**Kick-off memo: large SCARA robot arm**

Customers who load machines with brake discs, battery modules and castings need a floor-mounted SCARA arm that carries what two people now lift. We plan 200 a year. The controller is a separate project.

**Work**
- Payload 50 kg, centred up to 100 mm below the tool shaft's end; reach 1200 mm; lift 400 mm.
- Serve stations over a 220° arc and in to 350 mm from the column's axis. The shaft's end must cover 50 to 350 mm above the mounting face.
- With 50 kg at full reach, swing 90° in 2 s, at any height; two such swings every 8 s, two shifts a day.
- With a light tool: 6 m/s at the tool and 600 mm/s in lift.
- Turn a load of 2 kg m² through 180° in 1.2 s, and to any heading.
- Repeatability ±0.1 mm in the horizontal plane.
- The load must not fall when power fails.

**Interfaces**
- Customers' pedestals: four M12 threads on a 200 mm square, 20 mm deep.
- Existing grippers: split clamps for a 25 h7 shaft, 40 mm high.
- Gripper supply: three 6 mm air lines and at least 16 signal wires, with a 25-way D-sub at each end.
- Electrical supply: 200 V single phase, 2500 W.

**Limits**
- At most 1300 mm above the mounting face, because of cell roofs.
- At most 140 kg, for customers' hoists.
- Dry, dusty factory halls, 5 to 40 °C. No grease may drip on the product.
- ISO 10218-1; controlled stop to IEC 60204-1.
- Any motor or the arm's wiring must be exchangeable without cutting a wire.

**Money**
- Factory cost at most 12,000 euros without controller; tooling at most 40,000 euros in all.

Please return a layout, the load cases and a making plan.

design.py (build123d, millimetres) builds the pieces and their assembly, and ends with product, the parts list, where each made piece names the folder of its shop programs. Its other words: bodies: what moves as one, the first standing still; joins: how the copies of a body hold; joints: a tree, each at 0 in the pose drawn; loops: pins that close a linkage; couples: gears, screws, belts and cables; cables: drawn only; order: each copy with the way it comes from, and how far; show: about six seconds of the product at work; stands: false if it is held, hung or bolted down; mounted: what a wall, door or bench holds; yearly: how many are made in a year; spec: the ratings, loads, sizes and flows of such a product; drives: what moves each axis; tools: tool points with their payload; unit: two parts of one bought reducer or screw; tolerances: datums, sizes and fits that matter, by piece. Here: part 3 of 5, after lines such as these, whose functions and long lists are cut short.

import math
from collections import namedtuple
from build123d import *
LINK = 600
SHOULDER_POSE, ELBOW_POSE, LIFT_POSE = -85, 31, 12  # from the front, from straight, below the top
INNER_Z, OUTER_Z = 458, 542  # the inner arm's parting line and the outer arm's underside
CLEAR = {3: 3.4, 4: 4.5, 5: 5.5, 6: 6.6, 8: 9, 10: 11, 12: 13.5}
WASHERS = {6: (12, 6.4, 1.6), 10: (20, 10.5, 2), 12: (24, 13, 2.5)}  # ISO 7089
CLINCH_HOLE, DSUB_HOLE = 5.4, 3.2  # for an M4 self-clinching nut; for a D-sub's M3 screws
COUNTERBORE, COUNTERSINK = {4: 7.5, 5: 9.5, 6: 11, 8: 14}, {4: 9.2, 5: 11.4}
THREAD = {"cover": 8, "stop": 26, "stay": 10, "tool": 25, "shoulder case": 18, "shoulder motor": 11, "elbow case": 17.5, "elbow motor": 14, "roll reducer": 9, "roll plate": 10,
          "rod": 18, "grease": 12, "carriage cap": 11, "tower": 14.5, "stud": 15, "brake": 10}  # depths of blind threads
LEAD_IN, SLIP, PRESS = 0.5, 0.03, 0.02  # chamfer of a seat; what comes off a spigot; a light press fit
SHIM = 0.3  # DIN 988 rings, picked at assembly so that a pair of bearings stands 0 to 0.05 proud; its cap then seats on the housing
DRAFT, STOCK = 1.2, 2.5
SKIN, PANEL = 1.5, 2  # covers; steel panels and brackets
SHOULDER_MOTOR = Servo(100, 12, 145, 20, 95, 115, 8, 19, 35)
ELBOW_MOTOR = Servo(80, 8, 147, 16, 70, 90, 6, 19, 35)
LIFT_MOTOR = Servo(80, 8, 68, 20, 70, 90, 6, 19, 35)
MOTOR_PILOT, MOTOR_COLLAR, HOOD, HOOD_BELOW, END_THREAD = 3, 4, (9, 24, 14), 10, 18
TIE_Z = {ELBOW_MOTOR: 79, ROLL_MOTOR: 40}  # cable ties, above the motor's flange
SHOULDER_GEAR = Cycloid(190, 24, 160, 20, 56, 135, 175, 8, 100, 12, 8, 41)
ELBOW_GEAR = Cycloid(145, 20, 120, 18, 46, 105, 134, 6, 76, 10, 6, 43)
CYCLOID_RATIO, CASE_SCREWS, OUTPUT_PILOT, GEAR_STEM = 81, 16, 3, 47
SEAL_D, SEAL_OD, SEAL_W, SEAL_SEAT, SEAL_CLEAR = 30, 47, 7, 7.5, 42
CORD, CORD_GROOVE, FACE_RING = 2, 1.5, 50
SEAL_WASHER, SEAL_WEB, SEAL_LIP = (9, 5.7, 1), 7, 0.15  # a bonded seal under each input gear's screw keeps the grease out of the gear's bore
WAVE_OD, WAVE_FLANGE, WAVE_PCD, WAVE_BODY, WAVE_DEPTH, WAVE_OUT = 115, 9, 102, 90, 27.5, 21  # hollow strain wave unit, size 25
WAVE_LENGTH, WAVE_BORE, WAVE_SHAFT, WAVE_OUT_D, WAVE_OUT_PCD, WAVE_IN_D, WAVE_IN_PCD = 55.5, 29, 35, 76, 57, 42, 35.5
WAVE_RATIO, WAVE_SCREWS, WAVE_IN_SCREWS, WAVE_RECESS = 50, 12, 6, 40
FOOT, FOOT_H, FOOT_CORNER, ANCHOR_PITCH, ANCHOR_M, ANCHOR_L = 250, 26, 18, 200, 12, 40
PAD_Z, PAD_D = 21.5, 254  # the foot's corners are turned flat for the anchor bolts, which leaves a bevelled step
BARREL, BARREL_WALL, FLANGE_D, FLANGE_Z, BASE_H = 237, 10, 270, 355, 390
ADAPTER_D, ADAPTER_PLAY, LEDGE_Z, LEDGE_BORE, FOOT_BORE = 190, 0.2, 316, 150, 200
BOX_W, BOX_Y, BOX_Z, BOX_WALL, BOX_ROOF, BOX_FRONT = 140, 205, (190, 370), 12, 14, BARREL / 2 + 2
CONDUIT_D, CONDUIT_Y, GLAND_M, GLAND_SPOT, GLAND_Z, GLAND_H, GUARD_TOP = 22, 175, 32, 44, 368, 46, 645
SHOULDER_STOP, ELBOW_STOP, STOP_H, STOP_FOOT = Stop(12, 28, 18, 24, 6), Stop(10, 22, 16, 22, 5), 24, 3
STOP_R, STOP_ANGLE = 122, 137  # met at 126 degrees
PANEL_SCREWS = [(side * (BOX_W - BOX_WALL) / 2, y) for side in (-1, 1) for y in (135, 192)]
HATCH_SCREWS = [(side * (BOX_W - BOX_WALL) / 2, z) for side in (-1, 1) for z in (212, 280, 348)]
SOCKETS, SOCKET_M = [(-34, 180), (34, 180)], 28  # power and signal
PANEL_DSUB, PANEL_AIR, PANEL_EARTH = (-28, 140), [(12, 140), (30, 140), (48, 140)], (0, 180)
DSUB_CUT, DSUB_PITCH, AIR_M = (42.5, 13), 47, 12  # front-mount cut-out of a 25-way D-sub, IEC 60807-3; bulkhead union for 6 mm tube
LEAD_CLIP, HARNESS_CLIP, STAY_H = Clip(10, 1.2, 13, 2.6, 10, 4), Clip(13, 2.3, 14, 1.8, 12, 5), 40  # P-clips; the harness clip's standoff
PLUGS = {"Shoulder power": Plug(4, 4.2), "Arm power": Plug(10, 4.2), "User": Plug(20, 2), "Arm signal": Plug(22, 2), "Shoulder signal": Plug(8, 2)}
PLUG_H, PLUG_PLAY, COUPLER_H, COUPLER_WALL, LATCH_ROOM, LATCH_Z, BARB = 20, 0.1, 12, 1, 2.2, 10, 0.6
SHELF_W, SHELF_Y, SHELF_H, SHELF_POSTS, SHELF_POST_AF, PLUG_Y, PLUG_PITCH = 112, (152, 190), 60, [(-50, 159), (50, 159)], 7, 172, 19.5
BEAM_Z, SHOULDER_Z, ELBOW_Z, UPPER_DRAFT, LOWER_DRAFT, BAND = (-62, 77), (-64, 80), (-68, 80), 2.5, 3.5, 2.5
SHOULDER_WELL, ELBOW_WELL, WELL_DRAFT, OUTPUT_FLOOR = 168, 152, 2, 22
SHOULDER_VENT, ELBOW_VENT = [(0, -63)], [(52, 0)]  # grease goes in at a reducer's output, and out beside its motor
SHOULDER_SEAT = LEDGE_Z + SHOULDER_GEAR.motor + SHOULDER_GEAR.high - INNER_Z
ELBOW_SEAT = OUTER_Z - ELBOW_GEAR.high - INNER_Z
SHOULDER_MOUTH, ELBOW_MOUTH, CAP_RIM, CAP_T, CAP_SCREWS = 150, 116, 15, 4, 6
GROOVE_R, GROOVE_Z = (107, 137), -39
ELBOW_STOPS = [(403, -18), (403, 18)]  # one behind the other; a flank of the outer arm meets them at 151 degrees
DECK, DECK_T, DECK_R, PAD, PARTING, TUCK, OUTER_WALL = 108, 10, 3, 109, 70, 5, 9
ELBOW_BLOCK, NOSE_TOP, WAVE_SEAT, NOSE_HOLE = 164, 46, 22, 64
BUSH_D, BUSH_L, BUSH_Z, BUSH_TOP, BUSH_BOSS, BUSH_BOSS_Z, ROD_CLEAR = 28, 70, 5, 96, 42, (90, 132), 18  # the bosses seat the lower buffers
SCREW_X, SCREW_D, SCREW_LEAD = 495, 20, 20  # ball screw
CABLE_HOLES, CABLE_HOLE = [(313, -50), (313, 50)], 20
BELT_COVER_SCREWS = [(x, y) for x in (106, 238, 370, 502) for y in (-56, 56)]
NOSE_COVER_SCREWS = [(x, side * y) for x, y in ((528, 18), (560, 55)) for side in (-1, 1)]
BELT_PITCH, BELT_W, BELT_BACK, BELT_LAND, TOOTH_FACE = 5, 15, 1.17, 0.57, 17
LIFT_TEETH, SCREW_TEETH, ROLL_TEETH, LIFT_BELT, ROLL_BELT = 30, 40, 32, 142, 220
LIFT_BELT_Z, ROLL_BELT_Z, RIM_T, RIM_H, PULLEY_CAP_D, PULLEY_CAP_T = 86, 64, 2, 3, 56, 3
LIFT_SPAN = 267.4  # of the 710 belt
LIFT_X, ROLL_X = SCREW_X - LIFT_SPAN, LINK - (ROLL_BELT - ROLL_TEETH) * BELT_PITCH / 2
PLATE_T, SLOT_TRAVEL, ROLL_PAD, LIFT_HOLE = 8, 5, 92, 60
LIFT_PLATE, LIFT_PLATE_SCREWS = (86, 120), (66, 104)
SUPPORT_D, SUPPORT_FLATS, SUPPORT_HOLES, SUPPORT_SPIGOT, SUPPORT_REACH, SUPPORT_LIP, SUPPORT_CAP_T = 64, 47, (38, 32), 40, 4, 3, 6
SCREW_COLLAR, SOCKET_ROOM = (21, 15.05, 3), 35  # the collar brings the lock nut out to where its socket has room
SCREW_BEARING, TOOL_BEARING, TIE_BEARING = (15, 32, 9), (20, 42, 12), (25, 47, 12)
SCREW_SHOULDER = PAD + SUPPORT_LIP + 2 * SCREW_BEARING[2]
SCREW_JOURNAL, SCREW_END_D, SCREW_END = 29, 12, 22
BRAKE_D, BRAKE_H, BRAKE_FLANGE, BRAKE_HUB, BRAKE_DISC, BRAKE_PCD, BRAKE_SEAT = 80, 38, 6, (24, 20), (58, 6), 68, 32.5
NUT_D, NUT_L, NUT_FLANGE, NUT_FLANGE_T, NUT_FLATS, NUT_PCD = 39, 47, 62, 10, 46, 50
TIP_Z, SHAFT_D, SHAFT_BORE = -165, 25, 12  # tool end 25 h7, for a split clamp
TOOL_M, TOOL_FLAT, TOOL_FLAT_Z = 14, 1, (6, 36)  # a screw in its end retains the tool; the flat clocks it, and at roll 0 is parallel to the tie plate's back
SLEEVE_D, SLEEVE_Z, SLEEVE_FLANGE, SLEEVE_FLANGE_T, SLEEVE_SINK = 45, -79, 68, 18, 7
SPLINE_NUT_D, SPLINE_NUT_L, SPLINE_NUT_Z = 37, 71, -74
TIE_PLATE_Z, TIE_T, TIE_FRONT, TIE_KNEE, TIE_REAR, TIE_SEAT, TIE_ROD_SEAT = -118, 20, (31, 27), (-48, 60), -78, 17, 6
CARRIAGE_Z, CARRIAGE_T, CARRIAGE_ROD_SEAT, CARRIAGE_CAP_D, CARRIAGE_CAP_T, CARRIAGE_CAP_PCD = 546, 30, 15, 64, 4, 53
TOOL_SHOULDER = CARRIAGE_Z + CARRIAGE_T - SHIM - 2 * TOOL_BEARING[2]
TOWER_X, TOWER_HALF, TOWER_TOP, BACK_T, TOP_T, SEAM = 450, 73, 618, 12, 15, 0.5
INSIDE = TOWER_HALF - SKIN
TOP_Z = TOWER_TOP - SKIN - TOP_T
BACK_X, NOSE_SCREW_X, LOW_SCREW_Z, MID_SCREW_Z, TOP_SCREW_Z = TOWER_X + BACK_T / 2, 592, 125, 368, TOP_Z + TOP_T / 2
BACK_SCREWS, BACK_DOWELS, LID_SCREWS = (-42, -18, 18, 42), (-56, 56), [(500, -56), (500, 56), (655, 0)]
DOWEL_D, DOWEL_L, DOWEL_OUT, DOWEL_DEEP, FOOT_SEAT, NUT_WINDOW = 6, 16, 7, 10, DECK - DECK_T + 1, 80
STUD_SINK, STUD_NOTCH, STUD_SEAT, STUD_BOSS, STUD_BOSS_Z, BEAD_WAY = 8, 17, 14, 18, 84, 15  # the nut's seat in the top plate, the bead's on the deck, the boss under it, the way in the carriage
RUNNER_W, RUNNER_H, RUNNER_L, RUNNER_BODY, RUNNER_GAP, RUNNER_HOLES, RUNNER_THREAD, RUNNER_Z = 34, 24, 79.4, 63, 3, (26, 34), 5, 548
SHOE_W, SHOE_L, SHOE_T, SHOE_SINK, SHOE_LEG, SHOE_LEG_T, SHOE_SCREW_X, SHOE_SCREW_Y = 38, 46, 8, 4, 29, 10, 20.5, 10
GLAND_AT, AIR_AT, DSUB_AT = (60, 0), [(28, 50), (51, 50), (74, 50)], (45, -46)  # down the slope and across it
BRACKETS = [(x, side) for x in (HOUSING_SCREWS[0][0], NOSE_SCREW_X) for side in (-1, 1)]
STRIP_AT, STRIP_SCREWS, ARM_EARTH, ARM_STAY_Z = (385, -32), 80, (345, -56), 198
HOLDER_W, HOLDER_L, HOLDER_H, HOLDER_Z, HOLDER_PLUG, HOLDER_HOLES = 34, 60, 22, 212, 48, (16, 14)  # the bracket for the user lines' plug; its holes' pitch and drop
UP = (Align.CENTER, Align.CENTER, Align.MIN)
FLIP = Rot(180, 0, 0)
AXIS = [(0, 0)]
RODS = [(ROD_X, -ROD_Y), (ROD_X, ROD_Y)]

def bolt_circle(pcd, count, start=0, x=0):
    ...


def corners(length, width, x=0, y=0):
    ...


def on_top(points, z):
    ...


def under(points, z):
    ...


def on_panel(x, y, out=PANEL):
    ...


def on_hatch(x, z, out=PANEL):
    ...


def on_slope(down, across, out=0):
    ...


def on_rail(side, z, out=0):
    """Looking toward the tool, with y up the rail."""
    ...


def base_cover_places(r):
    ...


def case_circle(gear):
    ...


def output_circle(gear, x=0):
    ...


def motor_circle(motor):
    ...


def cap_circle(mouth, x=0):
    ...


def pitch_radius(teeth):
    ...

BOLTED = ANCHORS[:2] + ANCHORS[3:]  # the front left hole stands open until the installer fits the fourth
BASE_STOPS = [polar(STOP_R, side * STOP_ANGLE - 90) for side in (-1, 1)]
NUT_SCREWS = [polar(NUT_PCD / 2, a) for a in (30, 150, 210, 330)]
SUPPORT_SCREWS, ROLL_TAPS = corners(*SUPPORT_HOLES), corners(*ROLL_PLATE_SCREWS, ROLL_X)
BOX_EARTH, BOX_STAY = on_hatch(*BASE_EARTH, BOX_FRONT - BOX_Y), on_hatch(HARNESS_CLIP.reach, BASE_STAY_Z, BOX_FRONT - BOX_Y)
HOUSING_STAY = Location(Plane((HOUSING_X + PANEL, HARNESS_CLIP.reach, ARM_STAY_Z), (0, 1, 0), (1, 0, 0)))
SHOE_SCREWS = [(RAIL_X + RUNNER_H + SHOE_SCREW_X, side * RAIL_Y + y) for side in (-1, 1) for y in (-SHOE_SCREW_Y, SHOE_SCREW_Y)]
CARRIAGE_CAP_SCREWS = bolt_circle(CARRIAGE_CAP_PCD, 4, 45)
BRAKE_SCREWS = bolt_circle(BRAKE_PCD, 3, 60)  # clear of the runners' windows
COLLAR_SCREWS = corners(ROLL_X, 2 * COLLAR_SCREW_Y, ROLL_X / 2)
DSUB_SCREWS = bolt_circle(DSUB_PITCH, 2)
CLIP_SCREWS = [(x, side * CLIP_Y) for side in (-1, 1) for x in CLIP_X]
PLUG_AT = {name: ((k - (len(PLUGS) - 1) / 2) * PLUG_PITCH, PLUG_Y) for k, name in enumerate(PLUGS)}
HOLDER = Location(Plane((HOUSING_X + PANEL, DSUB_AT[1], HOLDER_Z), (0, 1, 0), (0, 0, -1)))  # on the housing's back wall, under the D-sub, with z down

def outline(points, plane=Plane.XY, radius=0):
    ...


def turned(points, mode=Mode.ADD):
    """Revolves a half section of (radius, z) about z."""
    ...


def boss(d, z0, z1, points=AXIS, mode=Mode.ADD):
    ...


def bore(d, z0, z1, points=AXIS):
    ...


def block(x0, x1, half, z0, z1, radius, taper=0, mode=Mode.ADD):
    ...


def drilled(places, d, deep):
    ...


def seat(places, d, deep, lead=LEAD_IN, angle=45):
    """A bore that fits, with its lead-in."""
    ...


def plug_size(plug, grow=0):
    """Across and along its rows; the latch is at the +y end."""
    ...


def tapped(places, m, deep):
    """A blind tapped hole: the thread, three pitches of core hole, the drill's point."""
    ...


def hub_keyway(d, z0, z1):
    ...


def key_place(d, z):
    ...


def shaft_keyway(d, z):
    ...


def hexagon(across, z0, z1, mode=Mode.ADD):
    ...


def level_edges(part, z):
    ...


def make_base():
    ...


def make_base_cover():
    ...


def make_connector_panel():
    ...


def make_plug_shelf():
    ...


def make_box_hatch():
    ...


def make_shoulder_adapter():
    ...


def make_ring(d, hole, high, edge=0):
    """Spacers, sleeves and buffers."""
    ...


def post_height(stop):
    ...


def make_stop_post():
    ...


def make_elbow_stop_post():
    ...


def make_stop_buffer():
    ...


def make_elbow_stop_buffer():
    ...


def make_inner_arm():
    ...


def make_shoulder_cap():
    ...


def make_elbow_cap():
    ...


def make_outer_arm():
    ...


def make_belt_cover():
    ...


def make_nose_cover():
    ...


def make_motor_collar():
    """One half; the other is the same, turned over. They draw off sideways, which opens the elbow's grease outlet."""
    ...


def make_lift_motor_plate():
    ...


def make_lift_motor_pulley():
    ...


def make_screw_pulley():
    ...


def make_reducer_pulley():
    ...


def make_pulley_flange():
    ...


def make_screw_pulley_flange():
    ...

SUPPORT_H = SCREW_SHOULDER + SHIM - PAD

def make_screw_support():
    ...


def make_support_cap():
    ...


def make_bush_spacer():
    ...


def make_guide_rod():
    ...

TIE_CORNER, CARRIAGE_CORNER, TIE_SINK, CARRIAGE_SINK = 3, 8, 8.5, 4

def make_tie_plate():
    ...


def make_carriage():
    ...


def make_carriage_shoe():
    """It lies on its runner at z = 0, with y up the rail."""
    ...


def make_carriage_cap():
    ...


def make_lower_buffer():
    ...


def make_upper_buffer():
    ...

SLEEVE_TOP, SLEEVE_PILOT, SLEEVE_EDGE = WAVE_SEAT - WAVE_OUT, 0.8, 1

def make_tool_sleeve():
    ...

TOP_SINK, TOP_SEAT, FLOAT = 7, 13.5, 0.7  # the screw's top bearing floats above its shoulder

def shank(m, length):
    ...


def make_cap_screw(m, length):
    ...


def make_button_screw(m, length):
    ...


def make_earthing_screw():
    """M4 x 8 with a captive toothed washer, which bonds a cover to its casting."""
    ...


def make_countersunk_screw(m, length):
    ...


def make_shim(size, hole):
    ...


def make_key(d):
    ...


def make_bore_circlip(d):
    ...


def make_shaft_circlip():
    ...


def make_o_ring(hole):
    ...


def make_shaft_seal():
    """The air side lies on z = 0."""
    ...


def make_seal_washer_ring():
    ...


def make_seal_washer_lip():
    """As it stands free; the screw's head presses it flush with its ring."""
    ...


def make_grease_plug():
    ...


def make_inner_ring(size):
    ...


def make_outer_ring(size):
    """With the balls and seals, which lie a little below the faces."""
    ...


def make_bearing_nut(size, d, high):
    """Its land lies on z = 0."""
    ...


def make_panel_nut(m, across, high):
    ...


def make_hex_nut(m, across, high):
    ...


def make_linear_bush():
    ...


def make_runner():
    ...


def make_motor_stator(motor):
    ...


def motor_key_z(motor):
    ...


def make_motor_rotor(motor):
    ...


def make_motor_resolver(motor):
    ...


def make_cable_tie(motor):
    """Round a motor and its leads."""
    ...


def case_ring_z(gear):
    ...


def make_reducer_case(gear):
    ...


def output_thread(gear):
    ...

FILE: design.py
def make_reducer_output(gear):
    r, hub = gear.output / 2 - SLIP / 2, 43 - gear.motor
    with BuildPart() as output:
        turned([(17, -gear.sunk), (r, -gear.sunk), (r, -0.05), (r - 5, -0.05), (r - 5, gear.flange + 0.05), (r, gear.flange + 0.05), (r, gear.high - 1), (r - 1, gear.high),
                (20, gear.high), (20, hub + 39), (10, hub + 39), (10, hub), (17, hub)])
        turned(corners(2.7, 2 * CORD_GROOVE, (FACE_RING + CORD) / 2, gear.high), Mode.SUBTRACT)
        drilled(on_top(output_circle(gear), gear.high), gear.out_m, output_thread(gear))
    return output.part


def make_input_gear(motor):
    """In the motor's coordinates."""
    end = -motor.reach
    with BuildPart() as gear:
        turned([(0, -6), (SEAL_D / 2 - 1.4, -6), (SEAL_D / 2, -9), (SEAL_D / 2, end - 6), (8, end - 6), (8, end - GEAR_STEM + 14), (9.5, end - GEAR_STEM + 12), (9.5, end - GEAR_STEM), (0, end - GEAR_STEM)])
        seat(on_top(AXIS, -6), motor.shaft, motor.reach - 6)
        hub_keyway(motor.shaft, end, -6)
        bore(CLEAR[5], end - GEAR_STEM, end)
    return gear.part


# ---- Bought: hollow strain wave unit. The flange seats on z = 0, the output looks up
WAVE_IN_Z = WAVE_OUT + 1 - WAVE_LENGTH


def make_wave_housing():
    with BuildPart() as case:
        boss(WAVE_BODY, -WAVE_DEPTH, WAVE_OUT - 1)
        chamfer(case.edges().filter_by(GeomType.CIRCLE), 0.8)
        boss(WAVE_OD, 0, WAVE_FLANGE)
        bore(CLEAR[4], 0, WAVE_FLANGE, bolt_circle(WAVE_PCD, WAVE_SCREWS, 15))
        bore(WAVE_OUT_D + 0.9, 2, WAVE_OUT)  # the output turns in here, on its crossed rollers
        bore(WAVE_SHAFT + 0.9, -WAVE_DEPTH, WAVE_OUT)
    return case.part


def make_wave_output():
    with BuildPart() as disc:
        boss(WAVE_OUT_D, 2.3, WAVE_OUT)
        chamfer(disc.edges().filter_by(GeomType.CIRCLE), 0.5)
        drilled(on_top(bolt_circle(WAVE_OUT_PCD, WAVE_SCREWS, 15), WAVE_OUT), 4, 6)
        bore(WAVE_RECESS, WAVE_OUT - 1, WAVE_OUT)
        bore(WAVE_SHAFT + 0.9, 0, WAVE_OUT)
    return disc.part


def make_wave_generator():
    with BuildPart() as shaft:
        boss(WAVE_SHAFT, WAVE_IN_Z, WAVE_OUT + 1)
        boss(WAVE_IN_D, WAVE_IN_Z, -WAVE_DEPTH - 0.4)
        drilled(under(bolt_circle(WAVE_IN_PCD, WAVE_IN_SCREWS), WAVE_IN_Z), 3, 4.5)
        bore(WAVE_BORE, WAVE_IN_Z, WAVE_OUT + 1)
    return shaft.part


# ---- Bought: ball screw and ball spline, with their ends machined to order
SCREW_L = TOP_Z + TOP_T - TOP_SEAT + FLOAT - SCREW_SHOULDER
SCREW_TIP, SCREW_NECK, SCREW_TOP = -SCREW_JOURNAL - SCREW_END, SCREW_L + 11.5, SCREW_L + 38.5  # the brake's hub stands on the neck
SCREW_KEY_Z, BRAKE_KEY_Z = SCREW_TIP + 12, SCREW_NECK + 10


def make_ball_screw():
    """The fixed bearing's shoulder lies on z = 0."""
    journal, _, width = SCREW_BEARING
    with BuildPart() as screw:
        boss(SCREW_D, 0, SCREW_L)
        boss(journal, -SCREW_JOURNAL, SCREW_NECK)
        boss(SCREW_END_D, SCREW_TIP, SCREW_TOP)
        chamfer(level_edges(screw, SCREW_TIP) + level_edges(screw, SCREW_TOP), LEAD_IN)
        turned(corners(0.7, 1.1, journal / 2, SCREW_L + width + 0.55), Mode.SUBTRACT)  # circlip groove
        hexagon(6, SCREW_TOP - 8, SCREW_TOP, Mode.SUBTRACT)  # holds it while lock nut and pulley are tightened
        shaft_keyway(SCREW_END_D, SCREW_KEY_Z)
        shaft_keyway(SCREW_END_D, BRAKE_KEY_Z)
        tapped(under(AXIS, SCREW_TIP), 5, END_THREAD)
    return screw.part


def make_ball_nut():
    with BuildPart() as nut:
        boss(NUT_FLANGE, -NUT_FLANGE_T, 0)
        Box(NUT_FLANGE, NUT_FLATS, 2 * NUT_FLANGE_T, mode=Mode.INTERSECT)
        boss(NUT_D - SLIP, 0, NUT_L - NUT_FLANGE_T)
        chamfer(level_edges(nut, NUT_L - NUT_FLANGE_T), 0.8)
        bore(5, -NUT_FLANGE_T, 0, NUT_SCREWS)  # M5
        bore(SCREW_D + 0.4, -NUT_FLANGE_T, NUT_L)
    return nut.part


SPLINE_TRACKS, SPLINE_FROM, SHAFT_TOP = bolt_circle(SHAFT_D + 1, 4, 45), TIE_PLATE_Z + TIE_T + 2, CARRIAGE_Z + CARRIAGE_T + 10


def make_spline_shaft():
    with BuildPart() as shaft:
        boss(SHAFT_D, TIP_Z, TOOL_SHOULDER)
        boss(TOOL_BEARING[0], TOOL_SHOULDER, SHAFT_TOP)
        chamfer(level_edges(shaft, TIP_Z) + level_edges(shaft, SHAFT_TOP), 1)
        bore(4, SPLINE_FROM, TOOL_SHOULDER, SPLINE_TRACKS)
        bore(SHAFT_BORE, TIP_Z, SHAFT_TOP)
        bore(TOOL_M, TIP_Z, TIP_Z + THREAD["tool"])
        block(-SHAFT_D, TOOL_FLAT - SHAFT_D / 2, SHAFT_D, *[TIP_Z + z for z in TOOL_FLAT_Z], 1, mode=Mode.SUBTRACT)
    return shaft.part


def make_spline_nut():
    with BuildPart() as nut:
        add(make_ring(SPLINE_NUT_D + PRESS, SHAFT_D + 0.06, SPLINE_NUT_L, LEAD_IN))
        boss(3.94, 5, SPLINE_NUT_L - 5, SPLINE_TRACKS)  # the rows of balls
        shaft_keyway(SPLINE_NUT_D, SPLINE_NUT_L / 2)
    return nut.part


BRAKE_SUNK = TOP_Z + TOP_T - SCREW_SHOULDER - SCREW_NECK  # from the top plate down to the screw's neck


def make_lift_brake_flange():
    """It lies on the top plate, at z = 0 for all three parts of the brake."""
    with BuildPart() as flange:
        add(make_ring(BRAKE_D, BRAKE_HUB[0] + 6, BRAKE_FLANGE))
        bore(CLEAR[4], 0, BRAKE_FLANGE, BRAKE_SCREWS)
    return flange.part


def make_lift_brake_rotor():
    """The keyed hub with its friction disc."""
    low, high, disc = -BRAKE_SUNK, BRAKE_HUB[1] - BRAKE_SUNK, BRAKE_FLANGE + 0.2
    with BuildPart() as rotor:
        boss(BRAKE_HUB[0], low, high)
        boss(BRAKE_DISC[0], disc, disc + BRAKE_DISC[1])
        bore(SCREW_END_D, low, high)
        hub_keyway(SCREW_END_D, low, high)
    return rotor.part


def make_lift_brake():
    """Magnet and springs, closed at the top against dust."""
    with BuildPart() as brake:
        boss(BRAKE_D, BRAKE_FLANGE, BRAKE_H)
        chamfer(level_edges(brake, BRAKE_H), LEAD_IN)
        bore(BRAKE_DISC[0] + 2, BRAKE_FLANGE, BRAKE_FLANGE + BRAKE_DISC[1] + 0.4)
        bore(BRAKE_HUB[0] + 2, BRAKE_FLANGE, BRAKE_H - 6)
        bore(CLEAR[4], BRAKE_FLANGE, BRAKE_H, BRAKE_SCREWS)
        bore(COUNTERBORE[4], BRAKE_SEAT, BRAKE_H, BRAKE_SCREWS)
    return brake.part


def make_belt(small, large, count, span):
    """Round pulleys of small and large teeth at x = 0 and x = span."""
    r0, r1 = pitch_radius(small), pitch_radius(large)
    lean = math.asin((r1 - r0) / span)
    first, run = r0 * (math.pi / 2 - lean), span * math.cos(lean)

    def point(s, h):
        """s along the upper half from its rear end, h outside the pitch line."""
        angle = math.pi - min(s, first) / r0 - max(s - first - run, 0) / r1
        along, r = min(max(s - first, 0), run) / run, r0 + (r1 - r0) * min(max(s - first, 0), run) / run
        return span * along + (r + h) * math.cos(angle), (r + h) * math.sin(angle)

    tooth = [(-1.8, 0), (-1.35, 1), (-0.7, 1.9), (0.7, 1.9), (1.35, 1), (1.8, 0)]
    upper = [point(k * BELT_PITCH + u, -BELT_LAND - deep) for k in range(count // 2 + 1) for u, deep in tooth][3:-3]
    (x0, y0), (x1, y1) = point(first, BELT_BACK), point(first + run, BELT_BACK)
    with BuildPart() as belt:
        with BuildLine() as back:
            Line((x0, y0), (x1, y1))
            ThreePointArc((x1, y1), (span + r1 + BELT_BACK, 0), (x1, -y1))
            Line((x1, -y1), (x0, -y0))
            ThreePointArc((x0, -y0), (-r0 - BELT_BACK, 0), (x0, y0))
        extrude(Face(back.wire(), [Wire.make_polygon(upper + [(x, -y) for x, y in upper[::-1]])]), BELT_W, dir=(0, 0, 1))
    return belt.part


# ---- Bought: conduit fittings, connectors and wiring parts; the panel's face lies on z = 0
GLAND_THREAD, AIR_DEEP, SOCKET_DEEP, DSUB_DEEP, JACK_POST, STRIP_H, LUG_T, TOOTHED_T = 12, 22, 16, 12, 6, 17, 0.8, 0.5


def make_conduit_fitting():
    with BuildPart() as fitting:
        turned([(0, -GLAND_THREAD), (GLAND_M / 2, -GLAND_THREAD), (GLAND_M / 2, 16), (19, 16), (19, 31), (17, 35), (14, 38), (13.5, GLAND_H), (0, GLAND_H)])
        hexagon(37, 0, 10)
        hexagon(38, 18, 29)
        bore(CONDUIT_D + 0.4, -GLAND_THREAD, GLAND_H)
    return fitting.part


SWIVEL_BODY, SWIVEL_D, SWIVEL_Z = (44, 22), 27, (4, 40)


def swivel_seat(play, mode):
    boss(SWIVEL_D + 2 * play, SWIVEL_Z[0] - play, SWIVEL_BODY[1], mode=mode)
    boss(SWIVEL_D + 4 + 2 * play, 9 - play, 13 + play, mode=mode)  # the collar that keeps it in


def make_swivel_body():
    d, high = SWIVEL_BODY
    with BuildPart() as body:
        turned([(0, -GLAND_THREAD), (GLAND_M / 2, -GLAND_THREAD), (GLAND_M / 2, 8), (d / 2, 8), (d / 2, 15), (d / 2 - 2, 19), (SWIVEL_D / 2 + 2, high), (0, high)])
        hexagon(41, 0, 8)
        bore(CONDUIT_D + 0.4, -GLAND_THREAD, high)
        swivel_seat(0.1, Mode.SUBTRACT)
    return body.part


def make_conduit_swivel():
    with BuildPart() as swivel:
        swivel_seat(0, Mode.ADD)
        turned([(0, SWIVEL_BODY[1]), (SWIVEL_D / 2, SWIVEL_BODY[1]), (SWIVEL_D / 2 - 1, SWIVEL_Z[1]), (0, SWIVEL_Z[1])])
        bore(CONDUIT_D + 0.4, *SWIVEL_Z)
    return swivel.part


def make_conduit_guard():
    wire, pitch = 2.6, 7
    turns = round((GUARD_TOP - GLAND_Z - GLAND_H - wire) / pitch)
    with BuildPart() as guard:
        with BuildLine():
            path = Helix(pitch, pitch * turns, (CONDUIT_D + wire) / 2 + 0.3, (0, 0, GLAND_H + wire / 2))
        with BuildSketch(Plane(path @ 0, z_dir=path % 0)):
            Circle(wire / 2)
        sweep(is_frenet=True)
    return guard.part


def make_air_union():
    with BuildPart() as union:
        turned([(3.05, -AIR_DEEP), (5.3, -AIR_DEEP), (5.3, -12), (AIR_M / 2, -12), (AIR_M / 2, 0), (6.5, 0), (6.5, 13), (4.5, 13), (4.5, 15), (6.5, 15), (6.5, 18), (3.05, 18),
                (3.05, 5), (2, 5), (2, -9), (3.05, -9)])
        hexagon(14, 0, 5)
        bore(4, 0, 5)
    return union.part


def make_robot_socket(pins):
    with BuildPart() as socket:
        turned([(0, -SOCKET_DEEP), (11, -SOCKET_DEEP), (11, -10), (SOCKET_M / 2, -10), (SOCKET_M / 2, 0), (19, 0), (19, 3), (15, 3), (15, 18), (13, 18), (13, 6), (0, 6)])
        boss(1.6, 6, 15, bolt_circle(19, pins) + bolt_circle(10, pins // 2))
        boss(2.5, 6, 18, [(0, 13)])  # key
    return socket.part


def make_user_socket():
    with BuildPart() as socket:
        block(-26.5, 26.5, 6.25, 0, 1, 1)
        block(-20.65, 20.65, 5.35, -DSUB_DEEP, 0, 2)
        extrude(outline([(-18, -4), (18, -4), (19.5, 4), (-19.5, 4)], radius=2), 7)
        bore(1.2, 2, 7, [(2.77 * (k - (count - 1) / 2), y) for count, y in ((13, 1.42), (12, -1.42)) for k in range(count)])
        bore(DSUB_HOLE, 0, 1, DSUB_SCREWS)
    return socket.part


def plug_outline(plug, grow=0):
    """The cut corner is its key."""
    x, y = (side / 2 for side in plug_size(plug, grow))
    return outline([(x, y), (-x, y), (-x, 1 - y), (1 - x, -y), (x, -y)])


def wire_ways(plug, z0, z1):
    rows = plug.poles // 2
    bore(0.6 * plug.pitch, z0, z1, [(side * plug.pitch / 2, (k - (rows - 1) / 2) * plug.pitch - LATCH_ROOM / 2) for side in (-1, 1) for k in range(rows)])


def make_coupler(plug):
    """It snaps into its window from below; its flange bears on the sheet at z = 0."""
    width, length = plug_size(plug, PLUG_PLAY + COUPLER_WALL)
    ear = [(width / 2, PANEL), (width / 2 + PLUG_PLAY + BARB, PANEL), (width / 2 + PLUG_PLAY + BARB, PANEL + 0.5), (width / 2, PANEL + 4)]
    with BuildPart() as coupler:
        Box(width, length, 2 * COUPLER_H)
        Box(width + 3, length + 3, 1.5, align=(Align.CENTER, Align.CENTER, Align.MAX))
        extrude(outline(ear + [(-x, z) for x, z in ear[::-1]], Plane.XZ), 2, both=True)
        extrude(plug_outline(plug, PLUG_PLAY), COUPLER_H, dir=(0, 0, 1), mode=Mode.SUBTRACT)
        with Locations((0, length / 2, LATCH_Z)):  # the latch's window
            Box(3.4, 3 * COUPLER_WALL, 4, align=(Align.CENTER, Align.CENTER, Align.MAX), mode=Mode.SUBTRACT)
        wire_ways(plug, -COUPLER_H, 3 - COUPLER_H)
    return coupler.part


def make_plug(plug):
    """A finger presses the top of its latch to draw it."""
    width, length = plug_size(plug)
    end, catch = length / 2, LATCH_Z - PLUG_PLAY
    with BuildPart() as body:
        extrude(plug_outline(plug), PLUG_H, dir=(0, 0, 1))
        with Locations((0, end - LATCH_ROOM, 2)):
            Box(width, LATCH_ROOM - 1, PLUG_H, align=(Align.CENTER, Align.MIN, Align.MIN), mode=Mode.SUBTRACT)
        extrude(outline([(end, catch - 3), (end + PLUG_PLAY + BARB, catch - 0.5), (end + PLUG_PLAY + BARB, catch), (end, catch)], Plane.YZ), 1.5, both=True)
        wire_ways(plug, PLUG_H - 3, PLUG_H)
    return body.part


def make_grommet(d, leads):
    r = d / 2
    with BuildPart() as grommet:
        turned([(0, 2), (r + 2, 2), (r + 3, 0), (r, 0), (r, -PANEL), (r + 3, -PANEL), (r + 2, -PANEL - 2), (0, -PANEL - 2)])
        bore(5.2, -PANEL - 2, 2, [(0, y) for y in leads])
    return grommet.part


def make_deck_grommet():
    r = CABLE_HOLE / 2
    with BuildPart() as grommet:
        turned([(r - 2.5, 2), (r + 1, 2), (r + 2, 0), (r, 0), (r, -DECK_T), (r + 2, -DECK_T), (r + 1, -DECK_T - 2), (r - 2.5, -DECK_T - 2)])
    return grommet.part


def make_p_clip(size):
    """The screw stands on the origin, the loop lies toward -x."""
    with BuildPart() as clip:
        with BuildSketch(Plane.XZ):
            with Locations((-size.reach, 0)):
                Rectangle(size.reach + size.width / 2, size.grip, align=(Align.MIN, Align.MIN))
            with Locations((-size.reach, size.d / 2 + size.wall)):
                Circle(size.d / 2 + size.wall)
                Circle(size.d / 2, mode=Mode.SUBTRACT)
        extrude(amount=size.width / 2, both=True)
        bore(size.m + 0.4, 0, size.grip)
    return clip.part


def make_terminal_block():
    with BuildPart() as strip:
        Box(120, 20, STRIP_H, align=UP)
        bore(3.4, STRIP_H - 8, STRIP_H, [(10 * k - 55, y) for k in range(12) for y in (-6, 6)])
        bore(CLEAR[3], 0, STRIP_H, bolt_circle(STRIP_SCREWS, 2))
    return strip.part


def make_earth_lug():
    with BuildPart() as lug:
        boss(8, 0, LUG_T)
        block(0, 9, 2, 0, LUG_T, 0.5)
        with Locations((13, 0, 2.2)):
            Cylinder(2.2, 10, rotation=(0, 90, 0))
        bore(4.3, 0, LUG_T)
    return lug.part


def make_toothed_washer():
    with BuildPart() as washer:  # DIN 6797 A, for M4
        with BuildSketch():
            Circle(4)
            Circle(4.3 / 2, mode=Mode.SUBTRACT)
            with PolarLocations(4, 8):
                Rectangle(1.8, 1.2, mode=Mode.SUBTRACT)
        extrude(amount=TOOTHED_T)
    return washer.part


def make_standoff(m, across, high, stud, deep):
    with BuildPart() as standoff:
        hexagon(across, 0, high)
        shank(m, stud)
        bore(m, high - deep, high)
    return standoff.part


def make_shelf_post():
    with BuildPart() as post:
        boss(1.18 * SHELF_POST_AF, 0, SHELF_H)
        chamfer(post.edges().filter_by(GeomType.CIRCLE), 0.08 * SHELF_POST_AF)
        with BuildSketch() as flats:
            RegularPolygon(SHELF_POST_AF / 2, 6, major_radius=False, rotation=30)
        extrude(flats.sketch, SHELF_H, mode=Mode.INTERSECT)
        drilled(under(AXIS, 0) + on_top(AXIS, SHELF_H), 4, THREAD["stay"])
    return post.part


# ---- Where things stand
BASE = Pos(0, 0, ANCHOR_L - WASHERS[ANCHOR_M][2] - PAD_Z)  # the sole, on the user's table; the anchor bolts reach into it, down to z = 0
INNER = BASE * Pos(0, 0, INNER_Z) * Rot(0, 0, SHOULDER_POSE - 90)
ELBOW = INNER * Pos(LINK, 0, OUTER_Z - INNER_Z)
OUTER = ELBOW * Rot(0, 0, ELBOW_POSE)
TOOL, SCREW = OUTER * Pos(LINK, 0, 0), OUTER * Pos(SCREW_X, 0, 0)
SHOULDER_CASE, ELBOW_CASE = BASE * Pos(0, 0, LEDGE_Z + SHOULDER_GEAR.motor), OUTER * FLIP
SHOULDER_OUT, ELBOW_OUT = SHOULDER_CASE * Rot(0, 0, SHOULDER_POSE - 90), ELBOW * FLIP
M1, M2 = BASE * Pos(0, 0, LEDGE_Z) * Rot(0, 0, 90) * FLIP, OUTER * Pos(0, 0, ELBOW_GEAR.motor)
M3, M4 = OUTER * Pos(LIFT_X, 0, PAD + PLATE_T), OUTER * Pos(ROLL_X, 0, ROLL_PAD) * Rot(0, 0, 180)
WAVE = TOOL * Pos(0, 0, WAVE_SEAT) * FLIP
LIFT_TEETH_Z, ROLL_TEETH_Z = LIFT_BELT_Z - TOOTH_FACE / 2, ROLL_BELT_Z - TOOTH_FACE / 2
LIFT_WHEEL, SCREW_WHEEL = OUTER * Pos(LIFT_X, 0, LIFT_TEETH_Z), SCREW * Pos(0, 0, LIFT_TEETH_Z)
ROLL_WHEEL, WAVE_WHEEL = OUTER * Pos(ROLL_X, 0, ROLL_TEETH_Z) * Rot(0, 0, 180), TOOL * Pos(0, 0, ROLL_TEETH_Z + TOOTH_FACE) * FLIP
WHEELS = [LIFT_WHEEL, SCREW_WHEEL, ROLL_WHEEL]
BRAKE = SCREW * Pos(0, 0, TOP_Z + TOP_T)
RUNNERS = [on_rail(side, RUNNER_Z) for side in (-1, 1)]

STOPS, ELBOW_POSTS = [BASE * at for at in on_top(BASE_STOPS, BASE_H)], [INNER * at for at in on_top(ELBOW_STOPS, BEAM_Z[1])]
POSTS = [*STOPS, INNER * Pos(STOP_R, 0, GROOVE_Z) * FLIP]  # the last is bare, and meets the base's two
AIRS = [(BASE * on_panel(*at), OUTER * on_slope(*to)) for at, to in zip(PANEL_AIR, AIR_AT)]
DSUBS = [BASE * on_panel(*PANEL_DSUB), OUTER * on_slope(*DSUB_AT)]
GLANDS = [BASE * Pos(0, CONDUIT_Y, GLAND_Z), OUTER * on_slope(*GLAND_AT)]
# each earth point is kept bare of paint, and its toothed washer bites the metal
EARTHS = [BASE * on_panel(*PANEL_EARTH, 0) * FLIP * Rot(0, 0, -90), OUTER * Pos(*ARM_EARTH, DECK), BASE * BOX_EARTH * Rot(0, 0, 90)]
STAYS = [BASE * BOX_STAY, OUTER * HOUSING_STAY]
GREASE_PORTS = [INNER * Pos(0, 0, SHOULDER_SEAT + OUTPUT_FLOOR + STOCK), INNER * Pos(LINK, 0, ELBOW_SEAT - OUTPUT_FLOOR - STOCK) * FLIP,
                BASE * Pos(*SHOULDER_VENT[0], LEDGE_Z) * FLIP, OUTER * Pos(*ELBOW_VENT[0], ELBOW_GEAR.motor + STOCK)]
BEHIND = Pos(0, 0, -PANEL) * FLIP
BRACKET_PLACES = [Pos(x, side * INSIDE, PAD) * Rot(0, 0, 90 - 90 * side) for x, side in BRACKETS]
CLIP_PLACES = [at * Rot(0, 0, math.copysign(90, y)) for at, (_, y) in zip(under(CLIP_SCREWS, DECK - DECK_T), CLIP_SCREWS)]
CARRIAGE_TOP = CARRIAGE_Z + CARRIAGE_T
FOOT_PINS = under([(BACK_X, y) for y in BACK_DOWELS], PAD + DOWEL_L - DOWEL_OUT)
STUD_SEAT_Z, SHELF_Z = TOP_Z + TOP_T - STUD_SINK, BOX_Z[0] + SHELF_H
GEAR_ENDS = [at * Pos(0, 0, -motor.reach - GEAR_STEM) * FLIP for at, motor in ((M1, SHOULDER_MOTOR), (M2, ELBOW_MOTOR))]
COUPLERS = {name: [BASE * Pos(*at, SHELF_Z)] for name, at in PLUG_AT.items()}
COUPLERS["User"].append(OUTER * HOLDER * Pos(0, HOLDER_PLUG) * Rot(0, 0, 90))


def placed(piece, frame, places):
    return [frame * place * piece for place in places]


if __name__ == "__main__":
    here, cover_screw, end_screw = Location(), make_button_screw(4, 8), make_cap_screw(5, 20)
    cap_fastener, seal, plug, union, key19 = make_countersunk_screw(4, 12), make_shaft_seal(), make_grease_plug(), make_air_union(), make_key(19)
    earthing_screw = make_earthing_screw()
    assembly = Compound(children=[
        # base
        BASE * make_base(),  # Base-1
        *placed(make_ring(*WASHERS[ANCHOR_M]), BASE, on_top(BOLTED, PAD_Z)),  # Anchor washer
        *placed(make_cap_screw(ANCHOR_M, ANCHOR_L), BASE, on_top(BOLTED, PAD_Z + WASHERS[ANCHOR_M][2])),  # Anchor bolt
        BASE * make_base_cover(),  # Base cover-1
        *placed(earthing_screw, BASE, base_cover_places(BARREL / 2 + SKIN)),  # Base cover screw
        BASE * Pos(0, BOX_Y + PANEL, 0) * Rot(90, 0, 0) * make_box_hatch(),  # Box hatch-1
        *placed(earthing_screw, BASE, [on_hatch(*at) for at in HATCH_SCREWS]),  # Hatch screw
        BASE * Pos(0, 0, BOX_Z[0] - PANEL) * make_connector_panel(),  # Connector panel-1
        *placed(cover_screw, BASE, [on_panel(*at) for at in PANEL_SCREWS]),  # Panel screw
        BASE * on_panel(*SOCKETS[0]) * make_robot_socket(12),  # Power socket-1
        BASE * on_panel(*SOCKETS[1]) * make_robot_socket(20),  # Signal socket-1
        *placed(make_panel_nut(SOCKET_M, 34, 4), BASE, [on_panel(*at) * BEHIND for at in SOCKETS]),  # Socket nut
        *placed(make_user_socket(), here, DSUBS),  # User socket
        *placed(make_button_screw(3, 6), here, [at * place for at in DSUBS for place in under(DSUB_SCREWS, -PANEL)]),  # User socket screw
        *placed(make_panel_nut(3, 5, JACK_POST), here, [at * place * Rot(0, 0, 90) for at in DSUBS for place in on_top(DSUB_SCREWS, 1)]),  # Jack post
        *placed(union, here, AIRS[0]),  # Air union black
        *placed(union, here, AIRS[1]),  # Air union red
        *placed(union, here, AIRS[2]),  # Air union blue
        *placed(make_panel_nut(AIR_M, 14, 3), here, [pair[k] * BEHIND for k in (0, 1) for pair in AIRS]),  # Air union nut
        *placed(make_toothed_washer(), here, EARTHS),  # Earth lock washer
        *placed(make_earth_lug(), here, [at * Pos(0, 0, TOOTHED_T) for at in EARTHS]),  # Earth lug
        *placed(cover_screw, here, [EARTHS[0] * BEHIND, *[at * Pos(0, 0, TOOTHED_T + LUG_T) for at in EARTHS[1:]]]),  # Earth screw
        EARTHS[0] * Pos(0, 0, TOOTHED_T + LUG_T) * make_hex_nut(4, 7, 3.2),  # Earth nut-1
        *placed(make_shelf_post(), BASE, on_top(SHELF_POSTS, BOX_Z[0])),  # Shelf standoff
        BASE * Pos(0, 0, SHELF_Z) * make_plug_shelf(),  # Plug shelf-1
        *placed(cover_screw, BASE, [on_panel(*at) for at in SHELF_POSTS] + on_top(SHELF_POSTS, SHELF_Z + PANEL)),  # Shelf screw, thread lock
        *placed(make_coupler(PLUGS["Shoulder power"]), here, COUPLERS["Shoulder power"]),  # Shoulder power coupler
        *placed(make_plug(PLUGS["Shoulder power"]), here, COUPLERS["Shoulder power"]),  # Shoulder power plug
        *placed(make_coupler(PLUGS["Arm power"]), here, COUPLERS["Arm power"]),  # Arm power coupler
        *placed(make_plug(PLUGS["Arm power"]), here, COUPLERS["Arm power"]),  # Arm power plug
        *placed(make_coupler(PLUGS["User"]), here, COUPLERS["User"]),  # User coupler
        *placed(make_plug(PLUGS["User"]), here, COUPLERS["User"]),  # User plug
        *placed(make_coupler(PLUGS["Arm signal"]), here, COUPLERS["Arm signal"]),  # Arm signal coupler
        *placed(make_plug(PLUGS["Arm signal"]), here, COUPLERS["Arm signal"]),  # Arm signal plug
        *placed(make_coupler(PLUGS["Shoulder signal"]), here, COUPLERS["Shoulder signal"]),  # Shoulder signal coupler
        *placed(make_plug(PLUGS["Shoulder signal"]), here, COUPLERS["Shoulder signal"]),  # Shoulder signal plug
        GLANDS[0] * make_conduit_fitting(),  # Base conduit fitting-1
        GLANDS[0] * make_conduit_guard(),  # Conduit guard-1
        *placed(make_standoff(HARNESS_CLIP.m, 8, STAY_H, 8, 10), here, STAYS),  # Harness stay
        *placed(make_p_clip(HARNESS_CLIP), here, [at * Pos(0, 0, STAY_H) for at in STAYS]),  # Harness clip
        *placed(make_button_screw(HARNESS_CLIP.m, 10), here, [at * Pos(0, 0, STAY_H + HARNESS_CLIP.grip) for at in STAYS]),  # Harness clip screw
        *placed(make_stop_post(), here, POSTS),  # Stop post
        *placed(make_cap_screw(SHOULDER_STOP.m, 35), here, [at * Pos(0, 0, post_height(SHOULDER_STOP)) for at in POSTS]),  # Stop screw
        *placed(make_stop_buffer(), here, [at * Pos(0, 0, STOP_FOOT) for at in STOPS]),  # Stop buffer
        # shoulder
        BASE * Pos(0, 0, LEDGE_Z) * make_shoulder_adapter(),  # Shoulder adapter-1
        SHOULDER_CASE * Pos(0, 0, -SHOULDER_GEAR.sunk - 1 - SEAL_SEAT) * seal,  # Shaft seal-1
        M1 * make_motor_stator(SHOULDER_MOTOR),  # Shoulder motor stator-1
        M1 * make_motor_rotor(SHOULDER_MOTOR),  # Shoulder motor rotor-1
        M1 * make_motor_resolver(SHOULDER_MOTOR),  # Shoulder resolver-1
        *placed(make_cap_screw(8, 20), M1, on_top(motor_circle(SHOULDER_MOTOR), SHOULDER_MOTOR.flange)),  # Shoulder motor screw
        M1 * key_place(19, motor_key_z(SHOULDER_MOTOR)) * key19,  # Motor key-1
        M1 * make_input_gear(SHOULDER_MOTOR),  # Shoulder input gear-1
        *placed(make_seal_washer_ring(), here, GEAR_ENDS),  # Bonded seal ring
        *placed(make_seal_washer_lip(), here, GEAR_ENDS),  # Bonded seal lip
        *placed(make_cap_screw(5, 60), here, [at * Pos(0, 0, SEAL_WASHER[2]) for at in GEAR_ENDS]),  # Input gear screw, thread lock
        SHOULDER_CASE * make_reducer_case(SHOULDER_GEAR),  # Shoulder reducer case-1
        SHOULDER_CASE * Pos(0, 0, case_ring_z(SHOULDER_GEAR)) * make_o_ring(SHOULDER_GEAR.pilot - 2 * CORD_GROOVE),  # Shoulder O-ring-1
        *placed(make_cap_screw(8, 80), SHOULDER_CASE, on_top(case_circle(SHOULDER_GEAR), SHOULDER_GEAR.flange)),  # Shoulder case screw
        SHOULDER_OUT * make_reducer_output(SHOULDER_GEAR),  # Shoulder reducer output-1
        *placed(make_o_ring(FACE_RING), here, [at * Pos(0, 0, gear.high - CORD_GROOVE + CORD / 2) for at, gear in ((SHOULDER_OUT, SHOULDER_GEAR), (ELBOW_OUT, ELBOW_GEAR))]),  # Output O-ring
        # inner arm
        INNER * make_inner_arm(),  # Inner arm-1
        *placed(make_ring(*WASHERS[12]), INNER, on_top(output_circle(SHOULDER_GEAR), SHOULDER_SEAT + OUTPUT_FLOOR)),  # Shoulder output washer
        *placed(make_cap_screw(12, 40), INNER, on_top(output_circle(SHOULDER_GEAR), SHOULDER_SEAT + OUTPUT_FLOOR + WASHERS[12][2])),  # Shoulder output screw
        *placed(make_ring(*WASHERS[10]), INNER, under(output_circle(ELBOW_GEAR, LINK), ELBOW_SEAT - OUTPUT_FLOOR)),  # Elbow output washer
        *placed(make_cap_screw(10, 35), INNER, under(output_circle(ELBOW_GEAR, LINK), ELBOW_SEAT - OUTPUT_FLOOR - WASHERS[10][2])),  # Elbow output screw
        *placed(plug, here, GREASE_PORTS),  # Grease plug
        INNER * Pos(0, 0, SHOULDER_Z[1] - CAP_T) * make_shoulder_cap(),  # Shoulder cap-1
        *placed(cap_fastener, INNER, on_top(cap_circle(SHOULDER_MOUTH), SHOULDER_Z[1])),  # Shoulder cap screw
        INNER * Pos(LINK, 0, ELBOW_Z[0] + CAP_T) * FLIP * make_elbow_cap(),  # Elbow cap-1
        *placed(cap_fastener, INNER, under(cap_circle(ELBOW_MOUTH, LINK), ELBOW_Z[0])),  # Elbow cap screw
        *placed(make_elbow_stop_post(), here, ELBOW_POSTS),  # Elbow stop post
        *placed(make_cap_screw(ELBOW_STOP.m, 35), here, [at * Pos(0, 0, post_height(ELBOW_STOP)) for at in ELBOW_POSTS]),  # Elbow stop screw
        *placed(make_elbow_stop_buffer(), here, [at * Pos(0, 0, STOP_FOOT) for at in ELBOW_POSTS]),  # Elbow stop buffer
        # elbow
        ELBOW_OUT * make_reducer_output(ELBOW_GEAR),  # Elbow reducer output-1
        ELBOW_CASE * make_reducer_case(ELBOW_GEAR),  # Elbow reducer case-1
        ELBOW_CASE * Pos(0, 0, case_ring_z(ELBOW_GEAR)) * make_o_ring(ELBOW_GEAR.pilot - 2 * CORD_GROOVE),  # Elbow O-ring-1
        *placed(make_cap_screw(6, 35), ELBOW_CASE, on_top(case_circle(ELBOW_GEAR), ELBOW_GEAR.flange)),  # Elbow case screw
        ELBOW_CASE * Pos(0, 0, -ELBOW_GEAR.sunk - 1 - SEAL_SEAT) * seal,  # Shaft seal-2
        M2 * make_motor_stator(ELBOW_MOTOR),  # Elbow motor stator-1
        M2 * make_motor_rotor(ELBOW_MOTOR),  # Elbow motor rotor-1
        M2 * make_motor_resolver(ELBOW_MOTOR),  # Elbow resolver-1
        *placed(make_cap_screw(6, 20), M2, on_top(motor_circle(ELBOW_MOTOR), ELBOW_MOTOR.flange)),  # Elbow motor screw
        M2 * key_place(19, motor_key_z(ELBOW_MOTOR)) * key19,  # Motor key-2
        M2 * make_input_gear(ELBOW_MOTOR),  # Elbow input gear-1
        M2 * Pos(0, 0, TIE_Z[ELBOW_MOTOR]) * make_cable_tie(ELBOW_MOTOR),  # Elbow cable tie-1
        # outer arm
        OUTER * make_outer_arm(),  # Outer arm-1
        OUTER * Pos(0, 0, -SKIN) * make_belt_cover(),  # Belt cover-1
        *placed(earthing_screw, OUTER, under(BELT_COVER_SCREWS, -SKIN)),  # Belt cover screw
        OUTER * Pos(0, 0, -SKIN) * make_nose_cover(),  # Nose cover-1
        *placed(cover_screw, OUTER, under(NOSE_COVER_SCREWS, -SKIN)),  # Nose cover screw
        *placed(make_motor_collar(), OUTER, under(AXIS, DECK + SKIN) + on_top(AXIS, DECK)),  # Motor collar
        *placed(earthing_screw, OUTER, on_top(COLLAR_SCREWS, DECK + SKIN)),  # Collar screw
        *placed(make_linear_bush(), OUTER, on_top(RODS, BUSH_Z)),  # Linear ball bush
        *placed(make_bush_spacer(), OUTER, on_top(RODS, BUSH_Z + BUSH_L)),  # Bush spacer
        *placed(make_bore_circlip(BUSH_D), OUTER, under(RODS, BUSH_Z)),  # Bush circlip
        # lift drive
        M3 * Pos(0, 0, -PLATE_T) * make_lift_motor_plate(),  # Lift motor plate-1
        *placed(make_cap_screw(5, 16), M3, on_top(corners(*LIFT_PLATE_SCREWS), 0)),  # Lift plate screw
        M3 * make_motor_stator(LIFT_MOTOR),  # Lift motor stator-1
        M3 * make_motor_rotor(LIFT_MOTOR),  # Lift motor rotor-1
        M3 * make_motor_resolver(LIFT_MOTOR),  # Lift resolver-1
        *placed(make_cap_screw(6, 14), M3, on_top(motor_circle(LIFT_MOTOR), LIFT_MOTOR.flange)),  # Lift motor screw
        M3 * key_place(19, motor_key_z(LIFT_MOTOR)) * key19,  # Motor key-3
        LIFT_WHEEL * make_lift_motor_pulley(),  # Lift motor pulley-1
        SCREW_WHEEL * make_screw_pulley(),  # Screw pulley-1
        *placed(make_pulley_flange(), here, [LIFT_WHEEL * FLIP, ROLL_WHEEL * FLIP]),  # Pulley flange
        SCREW_WHEEL * FLIP * make_screw_pulley_flange(),  # Screw pulley flange-1
        *placed(end_screw, here, [at * Pos(0, 0, -PULLEY_CAP_T) * FLIP for at in WHEELS]),  # Pulley screw, thread lock
        OUTER * Pos(LIFT_X, 0, LIFT_BELT_Z - BELT_W / 2) * make_belt(LIFT_TEETH, SCREW_TEETH, LIFT_BELT, LIFT_SPAN),  # Lift belt-1
        SCREW * Pos(0, 0, SCREW_SHOULDER) * make_ball_screw(),  # Ball screw-1
        SCREW * key_place(SCREW_END_D, SCREW_SHOULDER + SCREW_KEY_Z) * make_key(SCREW_END_D),  # Screw key-1
        SCREW * key_place(SCREW_END_D, SCREW_SHOULDER + BRAKE_KEY_Z) * make_key(SCREW_END_D),  # Screw key-2
        SCREW * Pos(0, 0, PAD) * make_screw_support(),  # Screw support-1
        SCREW * Pos(0, 0, SCREW_SHOULDER) * make_shim(SCREW_BEARING, 22),  # Support shim-1
        SCREW * Pos(0, 0, PAD + SUPPORT_H) * make_support_cap(),  # Support cap-1
        *placed(make_countersunk_screw(5, 35), SCREW, on_top(SUPPORT_SCREWS, PAD + SUPPORT_H + SUPPORT_CAP_T - 0.1)),  # Support screw
        *placed(make_inner_ring(SCREW_BEARING), SCREW, [Pos(0, 0, SCREW_SHOULDER - k * SCREW_BEARING[2]) for k in (1, 2)]),  # Screw bearing inner ring
        *placed(make_outer_ring(SCREW_BEARING), SCREW, [Pos(0, 0, SCREW_SHOULDER - k * SCREW_BEARING[2]) for k in (1, 2)]),  # Screw bearing outer ring
        SCREW * Pos(0, 0, SCREW_SHOULDER - 2 * SCREW_BEARING[2]) * FLIP * make_ring(*SCREW_COLLAR),  # Screw collar-1
        SCREW * Pos(0, 0, SCREW_SHOULDER - 2 * SCREW_BEARING[2] - SCREW_COLLAR[2]) * FLIP * make_bearing_nut(SCREW_BEARING, 25, 7),  # Screw lock nut-1
        SCREW * Pos(0, 0, SCREW_SHOULDER + SCREW_L) * make_inner_ring(SCREW_BEARING),  # Top bearing inner ring-1
        SCREW * Pos(0, 0, SCREW_SHOULDER + SCREW_L) * make_outer_ring(SCREW_BEARING),  # Top bearing outer ring-1
        SCREW * Pos(0, 0, SCREW_SHOULDER + SCREW_L + SCREW_BEARING[2]) * make_shaft_circlip(),  # Top bearing circlip-1
        BRAKE * make_lift_brake_flange(),  # Lift brake flange-1
        BRAKE * make_lift_brake_rotor(),  # Lift brake rotor-1
        BRAKE * make_lift_brake(),  # Lift brake-1
        *placed(make_cap_screw(4, 40), BRAKE, on_top(BRAKE_SCREWS, BRAKE_SEAT)),  # Lift brake screw
        # quill
        TOOL * Pos(0, 0, CARRIAGE_Z) * make_carriage(),  # Carriage-1
        *placed(make_runner(), OUTER, RUNNERS),  # Runner
        *placed(make_carriage_shoe(), OUTER, [at * Pos(0, 0, RUNNER_H) for at in RUNNERS]),  # Carriage shoe
        *placed(make_cap_screw(4, 8), OUTER, [at * place for at in RUNNERS for place in on_top(corners(*RUNNER_HOLES), RUNNER_H + SHOE_T - SHOE_SINK)]),  # Runner screw
        *placed(make_cap_screw(6, 40), OUTER, on_top(SHOE_SCREWS, CARRIAGE_TOP)),  # Shoe screw
        SCREW * Pos(0, 0, CARRIAGE_Z) * make_ball_nut(),  # Ball nut-1
        *placed(make_cap_screw(5, 40), SCREW, on_top(NUT_SCREWS, CARRIAGE_TOP)),  # Ball nut screw
        *placed(make_inner_ring(TOOL_BEARING), TOOL, [Pos(0, 0, TOOL_SHOULDER + k * TOOL_BEARING[2]) for k in (0, 1)]),  # Carriage bearing inner ring
        *placed(make_outer_ring(TOOL_BEARING), TOOL, [Pos(0, 0, TOOL_SHOULDER + k * TOOL_BEARING[2]) for k in (0, 1)]),  # Carriage bearing outer ring
        TOOL * Pos(0, 0, CARRIAGE_TOP - SHIM) * make_shim(TOOL_BEARING, 30),  # Carriage shim-1
        TOOL * Pos(0, 0, CARRIAGE_TOP) * make_carriage_cap(),  # Carriage cap-1
        *placed(make_cap_screw(4, 12), TOOL, on_top(CARRIAGE_CAP_SCREWS, CARRIAGE_TOP + CARRIAGE_CAP_T)),  # Carriage cap screw
        *placed(make_guide_rod(), OUTER, on_top(RODS, TIE_PLATE_Z + TIE_T - TIE_ROD_SEAT)),  # Guide rod
        *placed(make_cap_screw(8, 25), OUTER, on_top(RODS, CARRIAGE_TOP - CARRIAGE_SINK)),  # Rod top screw
        *placed(make_cap_screw(8, 20), OUTER, under(RODS, TIE_PLATE_Z + TIE_SINK)),  # Rod end screw, thread lock
        *placed(make_upper_buffer(), OUTER, on_top(RODS, CARRIAGE_TOP)),  # Upper buffer
        *placed(make_lower_buffer(), OUTER, under(RODS, CARRIAGE_Z)),  # Lower buffer
        TOOL * Pos(0, 0, TIE_PLATE_Z) * make_tie_plate(),  # Tie plate-1
        TOOL * Pos(0, 0, TIE_PLATE_Z + TIE_T - TIE_SEAT) * make_inner_ring(TIE_BEARING),  # Tie bearing inner ring-1
        TOOL * Pos(0, 0, TIE_PLATE_Z + TIE_T - TIE_SEAT) * make_outer_ring(TIE_BEARING),  # Tie bearing outer ring-1
        TOOL * Pos(0, 0, TIE_PLATE_Z + TIE_T - TIE_SEAT + TIE_BEARING[2]) * make_bore_circlip(TIE_BEARING[1]),  # Tie bearing circlip-1
        # roll drive
        TOOL * make_spline_shaft(),  # Tool shaft-1
        TOOL * Pos(0, 0, CARRIAGE_TOP - SHIM) * make_bearing_nut(TOOL_BEARING, 32, 8),  # Tool shaft lock nut-1
        TOOL * Pos(0, 0, SPLINE_NUT_Z) * make_spline_nut(),  # Spline nut-1
        TOOL * key_place(SPLINE_NUT_D, SPLINE_NUT_Z + SPLINE_NUT_L / 2) * make_key(SPLINE_NUT_D),  # Spline nut key-1
        *placed(make_bore_circlip(SPLINE_NUT_D), TOOL, under(AXIS, SPLINE_NUT_Z) + on_top(AXIS, SPLINE_NUT_Z + SPLINE_NUT_L)),  # Spline nut circlip
        TOOL * make_tool_sleeve(),  # Tool sleeve-1
        *placed(make_cap_screw(4, 16), TOOL, under(bolt_circle(WAVE_OUT_PCD, WAVE_SCREWS, 15), SLEEVE_TOP - SLEEVE_FLANGE_T + SLEEVE_SINK)),  # Sleeve screw
        WAVE * make_wave_housing(),  # Roll reducer housing-1
        WAVE * make_wave_output(),  # Roll reducer output-1
        WAVE * make_wave_generator(),  # Roll wave generator-1
        *placed(make_cap_screw(4, 16), WAVE, on_top(bolt_circle(WAVE_PCD, WAVE_SCREWS, 15), WAVE_FLANGE)),  # Roll reducer screw
        WAVE_WHEEL * make_reducer_pulley(),  # Reducer pulley-1
        *placed(make_cap_screw(3, 20), WAVE_WHEEL, under(bolt_circle(WAVE_IN_PCD, WAVE_IN_SCREWS), 0)),  # Reducer pulley screw, thread lock
